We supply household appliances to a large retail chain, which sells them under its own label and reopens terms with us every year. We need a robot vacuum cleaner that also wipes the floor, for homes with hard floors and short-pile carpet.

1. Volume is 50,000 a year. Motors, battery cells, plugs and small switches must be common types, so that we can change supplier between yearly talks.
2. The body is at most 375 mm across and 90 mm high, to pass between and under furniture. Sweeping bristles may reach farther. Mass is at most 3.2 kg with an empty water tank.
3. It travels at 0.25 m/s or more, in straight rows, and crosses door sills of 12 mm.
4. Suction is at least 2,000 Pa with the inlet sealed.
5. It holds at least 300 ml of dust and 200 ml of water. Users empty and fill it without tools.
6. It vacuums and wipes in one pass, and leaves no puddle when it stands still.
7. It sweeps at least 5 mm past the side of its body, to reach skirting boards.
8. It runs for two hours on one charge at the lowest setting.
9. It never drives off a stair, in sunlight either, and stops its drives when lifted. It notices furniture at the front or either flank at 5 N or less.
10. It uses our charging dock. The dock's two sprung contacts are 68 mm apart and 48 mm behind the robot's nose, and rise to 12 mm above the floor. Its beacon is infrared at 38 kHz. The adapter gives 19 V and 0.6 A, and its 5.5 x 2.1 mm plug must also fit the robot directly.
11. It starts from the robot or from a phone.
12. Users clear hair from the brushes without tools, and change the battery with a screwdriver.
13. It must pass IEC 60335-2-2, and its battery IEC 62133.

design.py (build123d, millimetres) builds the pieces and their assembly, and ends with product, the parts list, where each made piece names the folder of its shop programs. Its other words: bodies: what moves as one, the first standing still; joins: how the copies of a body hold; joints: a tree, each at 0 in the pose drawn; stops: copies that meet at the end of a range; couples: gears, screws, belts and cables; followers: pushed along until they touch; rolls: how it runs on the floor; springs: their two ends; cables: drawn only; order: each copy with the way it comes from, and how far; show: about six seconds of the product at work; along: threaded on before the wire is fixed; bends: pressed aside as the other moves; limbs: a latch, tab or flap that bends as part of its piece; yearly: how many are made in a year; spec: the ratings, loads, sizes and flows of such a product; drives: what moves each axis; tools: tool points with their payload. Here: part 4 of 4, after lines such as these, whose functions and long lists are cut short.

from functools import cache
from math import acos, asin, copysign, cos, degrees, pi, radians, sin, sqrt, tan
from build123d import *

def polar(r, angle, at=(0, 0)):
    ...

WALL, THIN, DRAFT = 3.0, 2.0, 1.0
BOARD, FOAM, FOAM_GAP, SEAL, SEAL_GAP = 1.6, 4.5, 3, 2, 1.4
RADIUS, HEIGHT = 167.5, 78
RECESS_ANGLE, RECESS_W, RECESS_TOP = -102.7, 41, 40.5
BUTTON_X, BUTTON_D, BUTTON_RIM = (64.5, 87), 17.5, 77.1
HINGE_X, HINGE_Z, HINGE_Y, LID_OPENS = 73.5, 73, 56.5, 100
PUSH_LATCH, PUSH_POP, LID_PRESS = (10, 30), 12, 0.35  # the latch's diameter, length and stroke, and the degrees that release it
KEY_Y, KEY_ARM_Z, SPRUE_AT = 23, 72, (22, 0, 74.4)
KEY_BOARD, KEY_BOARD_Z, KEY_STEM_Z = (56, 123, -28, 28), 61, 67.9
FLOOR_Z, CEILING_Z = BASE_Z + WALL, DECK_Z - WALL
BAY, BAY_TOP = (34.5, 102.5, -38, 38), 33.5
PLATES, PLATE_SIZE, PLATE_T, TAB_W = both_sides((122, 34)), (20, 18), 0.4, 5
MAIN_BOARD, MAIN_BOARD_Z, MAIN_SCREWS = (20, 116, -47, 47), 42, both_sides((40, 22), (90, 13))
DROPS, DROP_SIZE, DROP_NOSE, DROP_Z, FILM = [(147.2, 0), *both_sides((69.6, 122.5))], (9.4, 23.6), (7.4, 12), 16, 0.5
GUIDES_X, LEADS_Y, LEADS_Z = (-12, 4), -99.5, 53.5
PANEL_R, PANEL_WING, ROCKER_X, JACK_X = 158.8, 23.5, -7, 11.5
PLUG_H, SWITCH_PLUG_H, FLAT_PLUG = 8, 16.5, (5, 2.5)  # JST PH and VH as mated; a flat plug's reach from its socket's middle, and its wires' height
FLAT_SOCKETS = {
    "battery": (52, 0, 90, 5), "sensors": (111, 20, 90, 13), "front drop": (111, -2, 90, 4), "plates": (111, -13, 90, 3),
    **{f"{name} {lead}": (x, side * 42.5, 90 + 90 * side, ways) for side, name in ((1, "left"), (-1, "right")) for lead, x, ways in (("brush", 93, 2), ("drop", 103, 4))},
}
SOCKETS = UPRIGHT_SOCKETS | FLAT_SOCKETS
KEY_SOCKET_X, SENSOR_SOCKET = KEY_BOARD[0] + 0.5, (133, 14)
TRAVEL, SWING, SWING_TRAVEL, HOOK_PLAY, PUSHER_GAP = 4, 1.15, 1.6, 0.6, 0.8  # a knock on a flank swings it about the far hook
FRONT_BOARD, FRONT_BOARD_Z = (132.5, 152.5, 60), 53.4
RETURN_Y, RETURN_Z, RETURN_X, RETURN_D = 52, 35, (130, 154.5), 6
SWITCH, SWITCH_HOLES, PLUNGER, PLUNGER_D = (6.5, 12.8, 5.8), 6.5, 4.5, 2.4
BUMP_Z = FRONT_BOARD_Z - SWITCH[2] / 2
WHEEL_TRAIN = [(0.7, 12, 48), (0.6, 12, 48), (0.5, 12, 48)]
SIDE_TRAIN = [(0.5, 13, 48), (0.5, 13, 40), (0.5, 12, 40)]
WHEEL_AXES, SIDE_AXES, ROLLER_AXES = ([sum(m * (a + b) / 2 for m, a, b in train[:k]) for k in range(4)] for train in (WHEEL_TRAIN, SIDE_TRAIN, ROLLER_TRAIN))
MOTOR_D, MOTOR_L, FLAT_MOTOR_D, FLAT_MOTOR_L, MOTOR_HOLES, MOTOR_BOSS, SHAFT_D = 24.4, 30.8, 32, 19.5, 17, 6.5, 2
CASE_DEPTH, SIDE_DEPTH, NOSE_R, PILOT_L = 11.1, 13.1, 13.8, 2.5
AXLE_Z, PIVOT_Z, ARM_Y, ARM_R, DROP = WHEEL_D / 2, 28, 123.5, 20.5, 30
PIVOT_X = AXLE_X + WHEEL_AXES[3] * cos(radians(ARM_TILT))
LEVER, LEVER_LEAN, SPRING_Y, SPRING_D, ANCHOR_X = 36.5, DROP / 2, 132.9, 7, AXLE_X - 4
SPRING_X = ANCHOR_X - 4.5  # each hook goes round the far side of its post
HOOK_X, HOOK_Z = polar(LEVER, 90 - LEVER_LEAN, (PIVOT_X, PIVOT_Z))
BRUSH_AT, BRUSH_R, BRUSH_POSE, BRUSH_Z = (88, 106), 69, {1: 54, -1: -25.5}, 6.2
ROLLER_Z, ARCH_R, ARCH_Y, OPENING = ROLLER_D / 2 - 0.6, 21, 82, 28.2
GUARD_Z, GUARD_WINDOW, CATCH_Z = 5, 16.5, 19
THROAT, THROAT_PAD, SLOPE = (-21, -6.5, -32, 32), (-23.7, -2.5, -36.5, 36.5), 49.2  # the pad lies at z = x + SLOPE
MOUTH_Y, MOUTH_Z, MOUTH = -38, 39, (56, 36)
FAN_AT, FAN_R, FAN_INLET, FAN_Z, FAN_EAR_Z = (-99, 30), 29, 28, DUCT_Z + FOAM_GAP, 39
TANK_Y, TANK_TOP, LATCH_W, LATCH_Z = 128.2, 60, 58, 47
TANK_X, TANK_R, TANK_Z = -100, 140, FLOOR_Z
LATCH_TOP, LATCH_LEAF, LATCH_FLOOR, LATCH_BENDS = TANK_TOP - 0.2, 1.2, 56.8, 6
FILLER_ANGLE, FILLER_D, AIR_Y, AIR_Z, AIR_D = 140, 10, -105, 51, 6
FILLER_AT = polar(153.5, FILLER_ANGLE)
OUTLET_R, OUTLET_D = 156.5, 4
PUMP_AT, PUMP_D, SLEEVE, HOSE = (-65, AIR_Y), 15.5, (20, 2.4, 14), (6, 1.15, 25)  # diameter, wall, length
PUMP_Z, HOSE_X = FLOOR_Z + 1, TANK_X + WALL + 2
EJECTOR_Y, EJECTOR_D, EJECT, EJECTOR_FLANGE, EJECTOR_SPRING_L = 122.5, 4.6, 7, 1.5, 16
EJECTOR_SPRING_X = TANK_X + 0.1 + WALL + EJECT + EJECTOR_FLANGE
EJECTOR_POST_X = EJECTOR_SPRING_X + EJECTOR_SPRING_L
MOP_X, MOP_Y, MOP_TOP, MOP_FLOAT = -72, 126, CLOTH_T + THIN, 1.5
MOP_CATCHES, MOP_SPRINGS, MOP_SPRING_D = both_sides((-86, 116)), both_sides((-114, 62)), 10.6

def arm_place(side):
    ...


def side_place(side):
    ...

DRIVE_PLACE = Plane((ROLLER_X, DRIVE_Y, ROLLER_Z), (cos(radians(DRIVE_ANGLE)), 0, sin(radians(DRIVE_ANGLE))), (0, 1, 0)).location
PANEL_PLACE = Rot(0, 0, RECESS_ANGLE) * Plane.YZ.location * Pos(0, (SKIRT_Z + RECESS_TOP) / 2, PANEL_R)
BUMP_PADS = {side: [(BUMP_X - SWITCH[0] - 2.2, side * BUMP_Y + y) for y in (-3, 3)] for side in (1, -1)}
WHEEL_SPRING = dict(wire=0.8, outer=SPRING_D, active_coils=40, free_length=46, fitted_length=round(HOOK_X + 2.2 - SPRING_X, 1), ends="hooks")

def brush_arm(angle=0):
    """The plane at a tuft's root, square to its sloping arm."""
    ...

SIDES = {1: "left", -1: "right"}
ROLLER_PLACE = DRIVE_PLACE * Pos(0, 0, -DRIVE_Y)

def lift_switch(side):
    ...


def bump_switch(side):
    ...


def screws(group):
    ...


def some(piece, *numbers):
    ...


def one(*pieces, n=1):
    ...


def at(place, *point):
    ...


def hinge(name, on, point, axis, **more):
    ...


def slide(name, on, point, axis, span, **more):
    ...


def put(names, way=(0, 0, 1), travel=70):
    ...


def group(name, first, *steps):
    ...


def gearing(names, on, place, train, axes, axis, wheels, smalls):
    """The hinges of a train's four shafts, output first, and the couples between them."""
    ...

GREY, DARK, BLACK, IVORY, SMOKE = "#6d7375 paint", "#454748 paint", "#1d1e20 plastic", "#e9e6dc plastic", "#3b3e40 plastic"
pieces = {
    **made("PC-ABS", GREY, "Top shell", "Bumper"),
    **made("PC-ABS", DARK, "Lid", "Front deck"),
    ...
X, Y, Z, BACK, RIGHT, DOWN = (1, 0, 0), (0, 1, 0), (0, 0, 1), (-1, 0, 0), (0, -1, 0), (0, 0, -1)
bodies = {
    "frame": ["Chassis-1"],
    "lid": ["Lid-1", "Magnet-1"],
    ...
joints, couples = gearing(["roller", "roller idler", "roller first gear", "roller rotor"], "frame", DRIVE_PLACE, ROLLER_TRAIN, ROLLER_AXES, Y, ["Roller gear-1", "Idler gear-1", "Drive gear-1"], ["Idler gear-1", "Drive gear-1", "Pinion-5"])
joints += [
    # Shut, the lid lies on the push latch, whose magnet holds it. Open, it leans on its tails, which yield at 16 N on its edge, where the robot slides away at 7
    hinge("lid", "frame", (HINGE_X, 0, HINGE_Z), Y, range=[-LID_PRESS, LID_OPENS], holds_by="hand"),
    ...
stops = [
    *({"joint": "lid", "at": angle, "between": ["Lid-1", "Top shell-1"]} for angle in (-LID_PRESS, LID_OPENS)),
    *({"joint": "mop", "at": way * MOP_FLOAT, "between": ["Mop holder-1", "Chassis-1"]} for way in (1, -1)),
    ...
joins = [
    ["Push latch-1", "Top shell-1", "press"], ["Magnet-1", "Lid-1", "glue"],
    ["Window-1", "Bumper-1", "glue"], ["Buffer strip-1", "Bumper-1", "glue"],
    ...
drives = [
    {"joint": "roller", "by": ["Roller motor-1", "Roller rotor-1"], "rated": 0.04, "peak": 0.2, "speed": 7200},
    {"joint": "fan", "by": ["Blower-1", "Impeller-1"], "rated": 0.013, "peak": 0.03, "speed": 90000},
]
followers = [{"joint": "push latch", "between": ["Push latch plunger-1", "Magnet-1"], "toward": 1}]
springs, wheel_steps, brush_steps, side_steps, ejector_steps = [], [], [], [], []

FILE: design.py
for n, (side, name) in enumerate(SIDES.items(), 1):
    out, inward, case, housing = (0, side, 0), (0, -side, 0), f"{name.title()} arm case-1", f"{name.title()} wheel housing-1"
    arm, wheel, brush, pair = f"{name} arm", f"{name} wheel", f"{name} brush", (2 * n - 1, 2 * n)
    wheel_shafts = [wheel, f"{name} second gear", f"{name} first gear", f"{name} wheel rotor"]
    brush_shafts = [brush, f"{name} brush second gear", f"{name} brush first gear", f"{name} brush rotor"]
    pins, side_pins, bushes, brush_gears = some("Gear pin", *pair), some("Gear pin", *(k + 4 for k in pair)), some("Bush", *pair), some("Brush gear", *pair)
    tufts, wheel_gears = some("Tuft", 3 * n - 2, 3 * n - 1, 3 * n), one("Wheel gear", "Second gear", "First gear", "Pinion", n=n)
    side_gears = [f"Side gear-{n}", *brush_gears, f"Pinion-{n + 2}"]
    bodies |= {
        arm: [case, *one("Arm cover", "Wheel motor", n=n), *bushes, *pins, *screws(f"{name} cover"), *screws(f"{name} wheel motor")],
        **{shaft: [gear] for shaft, gear in zip(wheel_shafts + brush_shafts, wheel_gears + side_gears)},
        f"{name} drop switch": [f"Switch plunger-{n}"],
        f"{name} bump switch": [f"Switch plunger-{n + 2}"],
        f"{name} ejector": [f"Ejector pin-{n}"],
    }
    bodies[wheel] += one("Wheel hub", "Tyre", n=n) + screws(wheel)
    bodies[wheel_shafts[3]].append(f"Wheel rotor-{n}")
    bodies[brush] += [f"Brush hub-{n}", *tufts, *screws(brush)]
    bodies[brush_shafts[3]].append(f"Side rotor-{n}")
    joints.append(hinge(arm, "frame", (PIVOT_X, side * ARM_Y, PIVOT_Z), RIGHT, range=[0, DROP], lifted=True))
    for hinges, meshes in (gearing(wheel_shafts, arm, arm_place(side), WHEEL_TRAIN, WHEEL_AXES, Y, wheel_gears, wheel_gears[1:]),
                           gearing(brush_shafts, "frame", side_place(side), SIDE_TRAIN, SIDE_AXES, (0, 0, -side), side_gears, side_gears[1:])):
        joints += hinges
        couples += meshes
    joints += [slide(f"{name} drop switch", "frame", at(lift_switch(side), 0, 0, SWITCH[2] / 2), X, (-4, 0)),
               slide(f"{name} bump switch", "frame", at(bump_switch(side), 0, 0, SWITCH[2] / 2), X, (-4, 0)),
               slide(f"{name} ejector", "frame", (EJECTOR_SPRING_X, side * EJECTOR_Y, AIR_Z), BACK, (0, EJECT))]
    followers += [{"joint": f"{name} drop switch", "between": [f"Switch plunger-{n}", case], "toward": 1},
                  {"joint": f"{name} bump switch", "between": [f"Switch plunger-{n + 2}", "Bumper-1"], "toward": 1},
                  {"joint": f"{name} ejector", "between": [f"Ejector pin-{n}", "Tank shell-1"], "toward": 1}]
    stops += [{"joint": arm, "at": angle, "between": [case, housing]} for angle in (0, DROP)]
    stops.append({"joint": f"{name} ejector", "at": EJECT, "between": [f"Ejector pin-{n}", "Chassis-1"]})
    springs += [{"copy": f"Wheel spring-{n}", "from": ["frame", [SPRING_X, side * SPRING_Y, HOOK_Z]], "to": [arm, [SPRING_X + WHEEL_SPRING["fitted_length"], side * SPRING_Y, HOOK_Z]]},
                {"copy": f"Bumper spring-{n}", "from": ["frame", [RETURN_X[0], side * RETURN_Y, RETURN_Z]], "to": ["bumper", [RETURN_X[1], side * RETURN_Y, RETURN_Z]]},
                {"copy": f"Ejector spring-{n}", "from": ["frame", [EJECTOR_POST_X, side * EJECTOR_Y, AIR_Z]], "to": [f"{name} ejector", [EJECTOR_SPRING_X, side * EJECTOR_Y, AIR_Z]]},
                {"copy": f"Mop spring-{n}", "from": ["frame", [*MOP_SPRINGS[n - 1], CATCH_Z - THIN]], "to": ["mop", [*MOP_SPRINGS[n - 1], MOP_TOP]]}]
    drives += [{"joint": wheel, "by": one("Wheel motor", "Wheel rotor", n=n), "rated": 0.11, "peak": 0.5, "speed": 520},
               {"joint": brush, "by": one("Side motor", "Side rotor", n=n), "rated": 0.035, "peak": 0.15, "speed": 900}]
    joins += [*([c, case, "press"] for c in (*pins, bushes[0])), [bushes[1], f"Arm cover-{n}", "press"], [f"Pinion-{n}", f"Wheel rotor-{n}", "press"], [f"Tyre-{n}", f"Wheel hub-{n}", "overmould"],
              *([c, f"Side case-{n}", "press"] for c in side_pins), [f"Pinion-{n + 2}", f"Side rotor-{n}", "press"], [f"Brush hub-{n}", f"Side gear-{n}", "press"], *([c, f"Brush hub-{n}", "overmould"] for c in tufts)]
    wheel_steps += [
        group(f"{name} cover", f"Arm cover-{n}", put(bushes[1], inward)),
        group(f"{name} tyre", f"Wheel hub-{n}", put(f"Tyre-{n}", out)),
        group(arm, case, put([bushes[0], *pins], out), put(one("Wheel motor", "Wheel rotor", n=n), inward), put(screws(f"{name} wheel motor"), out),
              *(put(wheel_gears[k], out) for k in (3, 2, 0, 1)), put(f"@{name} cover", out), put(screws(f"{name} cover"), out), put(f"@{name} tyre", inward), put(screws(wheel), inward)),
        put(f"@{arm}"), put(housing), put(screws(f"{name} housing")), put(f"Wheel spring-{n}"),
        put(one("Switch", "Switch plunger", n=n)), put(screws(f"{name} switch")),
    ]
    side_steps += [
        group(f"{name} side motor", f"Side cover-{n}", put(one("Side motor", "Side rotor", n=n)), put(screws(f"{name} side motor"), DOWN), put(side_gears[3], DOWN)),
        put(f"Side case-{n}"), put(side_pins), *map(put, side_gears[:3]), put(f"@{name} side motor"), put(screws(f"{name} gearbox")),
    ]
    brush_steps += [group(brush, f"Brush hub-{n}", *(put(c, brush_arm(BRUSH_POSE[side] + 120 * k).z_dir) for k, c in enumerate(tufts))), put(f"@{brush}", DOWN), put(screws(brush), DOWN)]
    ejector_steps += [group(f"{name} ejector", f"Ejector pin-{n}", put(f"Ejector spring-{n}", X)), put(f"@{name} ejector")]

outward = (*polar(1, RECESS_ANGLE), 0)
radial = lambda angle: [a - b for a, b in zip(at(ROLLER_PLACE, *polar(1, angle), 0), at(ROLLER_PLACE, 0, 0, 0))]
order = [
    {"put": ["Chassis-1"]},
    put(some("Charging plate", 1, 2), DOWN), put(some("Drop sensor housing", 1, 2, 3)), put(some("Drop sensor board", 1, 2, 3)), put(screws("drop sensors")), put(some("Drop sensor window", 1, 2, 3), DOWN),
    group("caster", "Caster fork-1", put("Caster stem-1", DOWN), put("Caster roller-1", DOWN), put("Caster axle-1", Y), put("Caster clip-1")), put("@caster", DOWN),
    group("panel", "Switch panel-1", put(one("Main switch", "Charging jack"), outward), put("Jack nut-1", [-v for v in outward])), put("@panel"),
    group("roller", "Roller tube-1", put("Drive cap-1", Y), put("Idle cap-1", RIGHT), put("Idle pin-1", RIGHT), put("Felt washer-1", Y), put("Felt washer-2", RIGHT), put("Bearing block-1", RIGHT),
          *(put(c, radial(90 * k)) for k, c in enumerate(["Roller flap-1", "Bristle strip-1", "Roller flap-2", "Bristle strip-2"]))),
    group("drive cover", "Drive cover-1", put("Bush-5", RIGHT)),
    group("roller drive", "Drive case-1", put(["Gear pin-9", "Gear pin-10", "Roller bush-1"], Y), put(one("Roller motor", "Roller rotor"), RIGHT), put(screws("roller motor"), Y),
          *(put(c, Y) for c in ("Pinion-5", "Drive gear-1", "Roller gear-1", "Idler gear-1", "@drive cover", screws("drive cover")))),
    group("roller unit", "Roller housing-1", put("Throat gasket-1"), put("@roller", DOWN), put("@roller drive", Y), put(screws("drive"), Y)),
    *wheel_steps, put("@roller unit"), put(screws("roller housing")), *side_steps,
    put("Duct gasket-1"), put("Fan duct-1"), put(screws("duct")), put("Mouth gasket-1", X, 20), put("Fan gasket-1"),
    {"group": "blower", "steps": [{"put": one("Blower", "Impeller")}, put(some("Grommet", 1, 2, 3))]},
    put("@blower"), put(some("Washer", 1, 2, 3)), put(screws("blower")),
    group("pump", "Air pump-1", put("Air hose-1", BACK), put("Air nipple-1", BACK)), put("Pump sleeve-1"), put("@pump"), *ejector_steps,
    put("Main board-1"), put(screws("main board")),
    group("filter", "Filter frame-1", put("Filter mesh-1", BACK), put("Filter pack-1", BACK)),
    group("bin cover", "Bin cover-1", put("Cover gasket-1", DOWN)),
    group("bin", "Bin-1", put("Filter gasket-1"), put("@filter"), put("@bin cover")), put("@bin"),
    group("lid", "Lid-1", put("Magnet-1", DOWN)),
    group("top", "Top shell-1", put(one("Push latch", "Push latch plunger")), put("@lid"), put("Front deck-1"), put(screws("deck"), DOWN), put(one("Keypad", "Light guide")), put("Tongue-1"),
          put("Key board-1", DOWN), put(screws("key board"), DOWN), put("Sensor board-1", DOWN), put(screws("sensor board"), DOWN),
          *(put(one("Switch", "Switch plunger", n=n), DOWN) for n in (3, 4)), put(screws("bump switches"), DOWN)),
    put("@top"), put(screws("top shell"), DOWN),
    put(some("Bumper spring", 1, 2), X),
    group("bumper", "Bumper-1", put("Window-1", X), put("Buffer strip-1", X)), put("@bumper", X, 170), put("Lower strip-1", DOWN), put(screws("strip"), DOWN),
    put(some("Battery pad", 1, 2), DOWN), put("Battery-1", DOWN), put("Battery door-1", DOWN), put(screws("door"), DOWN),
    group("guard", "Roller guard-1", put("Scraper lip-1", DOWN)), put("@guard", DOWN),
    *brush_steps,
    group("tank", "Tank base-1", put(some("Outlet valve", 1, 2, 3)), put("Tank shell-1"), put(one("Tank latch", "Filler plug")), put("Inlet valve-1", X)), put("@tank", BACK),
    group("mop", "Mop holder-1", put("Mop cloth-1", DOWN), put(some("Mop spring", 1, 2))), put("@mop", DOWN),
]

# Supply. Pack: 14.4 V, 2.6 Ah, 5 A, through a 5 A fuse and the main switch, which cuts every drive, to the motor rail.
#   Charge rail: 19 V from the plates or the jack, through diodes and a 1 A fuse to a BQ24650. That needs no processor: it wakes a flat pack with 50 mA,
#     gives 0.5 A and then 16.76 V +-0.6 %, watches the pack's thermistor, and feeds the pack ahead of the main switch.
#   Logic rail: 3.3 V, 0.6 A, stepped down from the motor rail. The processor switches the sensors' share of it and the radio off, and sleeps on 0.3 mA.
# Wheel motors: a DRV8870 bridge each, which brakes, and limits them to 0.6 A for the gears' sake; their encoders go to timer inputs: leads "wheel".
# Roller motor (2.5 A stalled, cut at 1.5 A), brush motors (0.3 A stalled, each cut at 0.2 A) and air pump (0.1 A, pulsed down to 12 V):
#   a MOSFET and a diode each, and a shunt for each motor: leads "roller", "brush", "pump".
# Blower (2 A, own driver): motor rail, PWM and speed signal: lead "fan".
# Wheel-drop switches, which stop the drives: two wires of the leads "wheel".
# Three drop sensors: analogue inputs and a MOSFET that pulses their emitters, so that daylight is subtracted: leads "drop".
# Eight infrared pairs, four 38 kHz receivers for the dock's beacon and two bump switches: sensor board, lead "sensors". Buttons and Wi-Fi light: key board, lead "keys".
RED, WHITE = "#c0281e plastic", "#e4e4e0 plastic"


def runs(corners):
    points = [Vector(p) for p in corners]
    return points, [(b - a).normalized() for a, b in zip(points, points[1:])]


def cable(d, finish, *corners, end="frame", bend=4):
    """A wire along straight runs, its corners rounded to so many diameters."""
    (points, ways), through = runs(corners), []
    for p, u, v in zip(points[1:], ways, ways[1:]):
        back = bend * d * tan(radians(u.get_angle(v)) / 2)
        through += [("frame", p - u * back, u), ("frame", p + v * back, v)]
    through = [("frame", points[0], ways[0]), *through, (end, points[-1], ways[-1])]
    return {"d": d, "finish": finish, "through": [[body, *([round(c, 3) for c in v] for v in pair)] for body, *pair in through]}


def bundle(cores, d, *corners, end="frame", bend=8):
    """A lead of several wires side by side round its route: red, black, then white ones."""
    (points, ways), wires = runs(corners), []
    for k, finish in enumerate([RED, BLACK] + [WHITE] * (cores - 2)):
        aside = Plane((0, 0, 0), z_dir=ways[0]).from_local_coords(polar(d / 2 / sin(pi / cores), 360 * k / cores))
        path = [points[0] + aside]
        for p, u, v in zip(points[1:], ways, ways[1:]):
            mitre = aside - u * (aside.dot(u + v) / u.dot(u + v))
            aside = mitre - v * mitre.dot(v)
            path.append(p + mitre)
        wires.append(cable(d, finish, *path, points[-1] + aside, end=end, bend=bend))
    return wires


def out_of(socket, to, pin=0):
    """The first two corners of a lead that leaves a plug on the main board, pin mm from its middle: up to a height, or so far out of a flat one."""
    x, y, angle, _ = SOCKETS[socket]
    middle, top, (reach, rise) = polar(pin, angle, (x, y)), MAIN_BOARD_Z + BOARD, FLAT_PLUG
    if socket in FLAT_SOCKETS:
        return [(*polar(reach + run, angle - 90, middle), MAIN_BOARD_Z - rise - 0.5 if socket == "battery" else top + rise) for run in (0, to)]
    return [(*middle, top + (SWITCH_PLUG_H if socket == "main switch" else PLUG_H)), (*middle, to)]


def onto(point, way, run):
    """The last two corners of a lead that reaches a point along a way."""
    return [Vector(point) - Vector(way) * run, Vector(point)]


TWO_WIRES = ((-1, RED), (1, BLACK))
sensor_socket, sensor_way = (*polar(*SENSOR_SOCKET), FRONT_BOARD_Z - 2.2), (*polar(1, SENSOR_SOCKET[1]), 0)
cables = [
    # The two leads to the top shell lie in loops, so that it lifts far enough to unplug them, and so does the pack's, with its doubled wires and its thermistor's
    *bundle(5, 0.8, *out_of("keys", 57.5), (44, -26, 56.5), (72, -26, 56.5), (72, -14, 56.5), (41, -14, 56.5), *onto((KEY_SOCKET_X, 0, KEY_BOARD_Z - 2.2), X, 15), bend=6),
    *bundle(13, 0.8, *out_of("sensors", 7), (123, 6, 55), (96, 6, 56), (96, 29, 56), *onto(sensor_socket, sensor_way, 12), bend=6),
    *bundle(5, 1.1, *out_of("battery", 23), (80, 15, 36), (63, 15, 33.5), *onto((63, -16, BAY_TOP - 2), DOWN, 6), bend=4),
    *bundle(4, 0.8, *out_of("front drop", 14), (DROPS[0][0], 0, 40), (*DROPS[0], DROP_Z + BOARD + 2.9)),
    *bundle(4, 1.1, *out_of("fan", 63.3), (25, LEADS_Y, 63.3), (-48, LEADS_Y, 63.3), (-74, -88, 60), (-102, -75, 56), *onto((FAN_AT[0], FAN_AT[1] - 22, FAN_Z + 22.5), Y, 20)),
]
for pin, colour in TWO_WIRES:
    pump_z, switch_z, jack_z = LEADS_Z + 2.1 + 0.6 * pin, 60 + 0.8 * pin, 66 + 0.6 * pin
    rocker_tab, jack_tag = at(PANEL_PLACE, ROCKER_X + 3.5 * pin, 2.4, THIN - 15), at(PANEL_PLACE, JACK_X + 1.5 * pin, 2.9, THIN - 11.5)
    cables += [
        cable(1.3, colour, *out_of("roller", 59, pin), *onto(at(DRIVE_PLACE, ROLLER_AXES[3], -pin * (MOTOR_D / 2 - 3), -MOTOR_L - 3), Y, 6)),
        cable(1.1, colour, *out_of("pump", pump_z, pin), (25, LEADS_Y, pump_z), (-48, LEADS_Y, pump_z), *onto((PUMP_AT[0] + 1.2 * pin, PUMP_AT[1] + 10, PUMP_Z + 26), DOWN, pump_z - PUMP_Z - 26), bend=3),
        cable(1.5, colour, *out_of("main switch", 66, 2 * pin), (29 + pin, -62, 65), (29 + pin, LEADS_Y, switch_z), (-46, LEADS_Y, switch_z), *onto(rocker_tab, DOWN, 28 + pin), bend=3),
        cable(1.1, colour, *out_of("jack", jack_z, 2 * pin), (38, LEADS_Y, jack_z), (-45, LEADS_Y, jack_z), (-42, -128, 64 + pin), *onto(jack_tag, DOWN, 31 + pin)),
        cable(1.1, colour, *out_of("plates", 15 + pin, 2 * pin), (131 + pin, pin * PLATES[0][1], 41), (PLATES[0][0] + PLATE_SIZE[0] / 2 - 0.5, pin * PLATES[0][1], FLOOR_Z + PLATE_T)),
    ]
for side, name in SIDES.items():  # all of these keep clear of the lid's tails, which sweep x 56 to 91 down to z 55.5
    encoder = at(arm_place(side), WHEEL_AXES[3] + 9.4, 0, -MOTOR_L - 6.6)
    drop = (DROPS[1][0], side * DROPS[1][1], DROP_Z + BOARD + 2.9)
    cables += [
        *bundle(6, 0.9, *out_of(f"{name} wheel", 60, -2), (52, side * 58, 60), (52, side * 58, encoder[2]), encoder, end=f"{name} arm"),
        *bundle(4, 0.8, *out_of(f"{name} drop", 8), (100, side * 78, 40), *onto(drop, DOWN, 18), bend=5),
    ]
    for pin, colour in TWO_WIRES:
        tag = at(side_place(side), SIDE_AXES[3], side * pin * (FLAT_MOTOR_D / 2 - 3), SIDE_DEPTH + THIN + FLAT_MOTOR_L + 2.2)
        over_motor = [(88, side * 53, tag[2] + 1)] if pin < 0 else []
        cables += [
            cable(1.1, colour, *out_of(f"{name} brush", 3.5, -side * pin), *over_motor, (tag[0] + 2, tag[1] - side * 5, tag[2]), tag, bend=3),
            cable(0.8, colour, *((*BUMP_PADS[side][pin > 0], z) for z in (BUMP_Z + 0.2, FRONT_BOARD_Z))),
            cable(1.1, colour, *out_of(f"{name} wheel", 64 + 0.6 * pin, 6 + pin), (49, side * 106, 62 + 0.6 * pin), (19.5, side * 106, 62 + 0.6 * pin),
                  *onto(at(lift_switch(side), -SWITCH[0] - 2.5, side * pin * 3, SWITCH[2] / 2), X, 5.5), bend=3),
        ]

product = {
    "name": "Robot vacuum cleaner",
    "yearly": 50000,
    "pieces": pieces,
    "bodies": bodies,
    "joins": joins,
    "joints": joints,
    "stops": stops,
    "couples": couples,
    "followers": followers,
    "springs": springs,
    "bends": [[tuft, wheel] for n in (1, 2) for wheel in one("Tyre", "Wheel hub", n=n) for tuft in some("Tuft", 3 * n - 2, 3 * n - 1, 3 * n)],  # by a dropped wheel
    "drives": drives,
    "limbs": [
        {"name": "tank latch", "of": "Tank latch-1", "box": [[-RADIUS - 1, -LATCH_W, LATCH_Z - 1], [-TANK_R - 6, LATCH_W, TANK_TOP + 3]], "at": [-TANK_R - 6, 0, TANK_TOP - 0.8], "axis": list(RIGHT), "range": [0, LATCH_BENDS]},
        *({"name": f"{name} button", "of": "Keypad-1", "box": [[x - 10, -10, KEY_STEM_Z - 1], [x + 10, KEY_Y - 5, HEIGHT + 1]], "at": [x, KEY_Y - 5, KEY_ARM_Z + 0.6], "axis": list(X), "range": [0, 1.6]}  # the end of it is the switch's own stroke
          for x, name in zip(BUTTON_X, ("power", "dock"))),
    ],
    # The caster carries 1 N or more with a full tank too; springs and its own weight press the mop down with 3 N
    "rolls": {"along": list(X), "wheels": [["left wheel", "Tyre-1"], ["right wheel", "Tyre-2"], ["caster roller", "Caster roller-1"]]},
    "tools": [{"on": "Tank shell-1", "at": [-TANK_R - 12, 0, MOUTH_Z], "payload_kg": 0.25}],
    "cables": cables,
    "order": order,
    "show": [
        {"move": {"roll": 400, "left brush": 1080, "right brush": 1080, "roller": 2880, "fan": 7200}, "seconds": 2.5, "steady": True},
        {"move": {"bumper.slide": TRAVEL}, "seconds": 0.3},
        {"move": {"bumper.slide": 0, "roll": 300}, "seconds": 0.8},
        {"move": {"lid": -LID_PRESS}, "seconds": 0.2},
        {"move": {"lid": LID_OPENS}, "seconds": 1.2},
        {"move": {"bin": 60}, "seconds": 1.2},
    ],
    # 35 W is at full suction, and the two hours are at the lowest, 14 W
    "spec": {"size": [2 * RADIUS, 2 * RADIUS, HEIGHT], "grams": 2800, "volts": 14.4, "watts": 35, "run_hours": 2, "flows": [
        {"of": "water", "bar": 0.05, "in": [*FILLER_AT, TANK_TOP - 10], "out": [-OUTLET_R, 0, TANK_Z - 3.5], "bore": 0.8},
        {"of": "air", "bar": 0.02, "in": [THROAT[0] + 4, 0, ROLLER_Z + 8], "out": [FAN_AT[0] + 18, FAN_AT[1] + 38, FAN_Z + 10], "bore": 6}]},
}
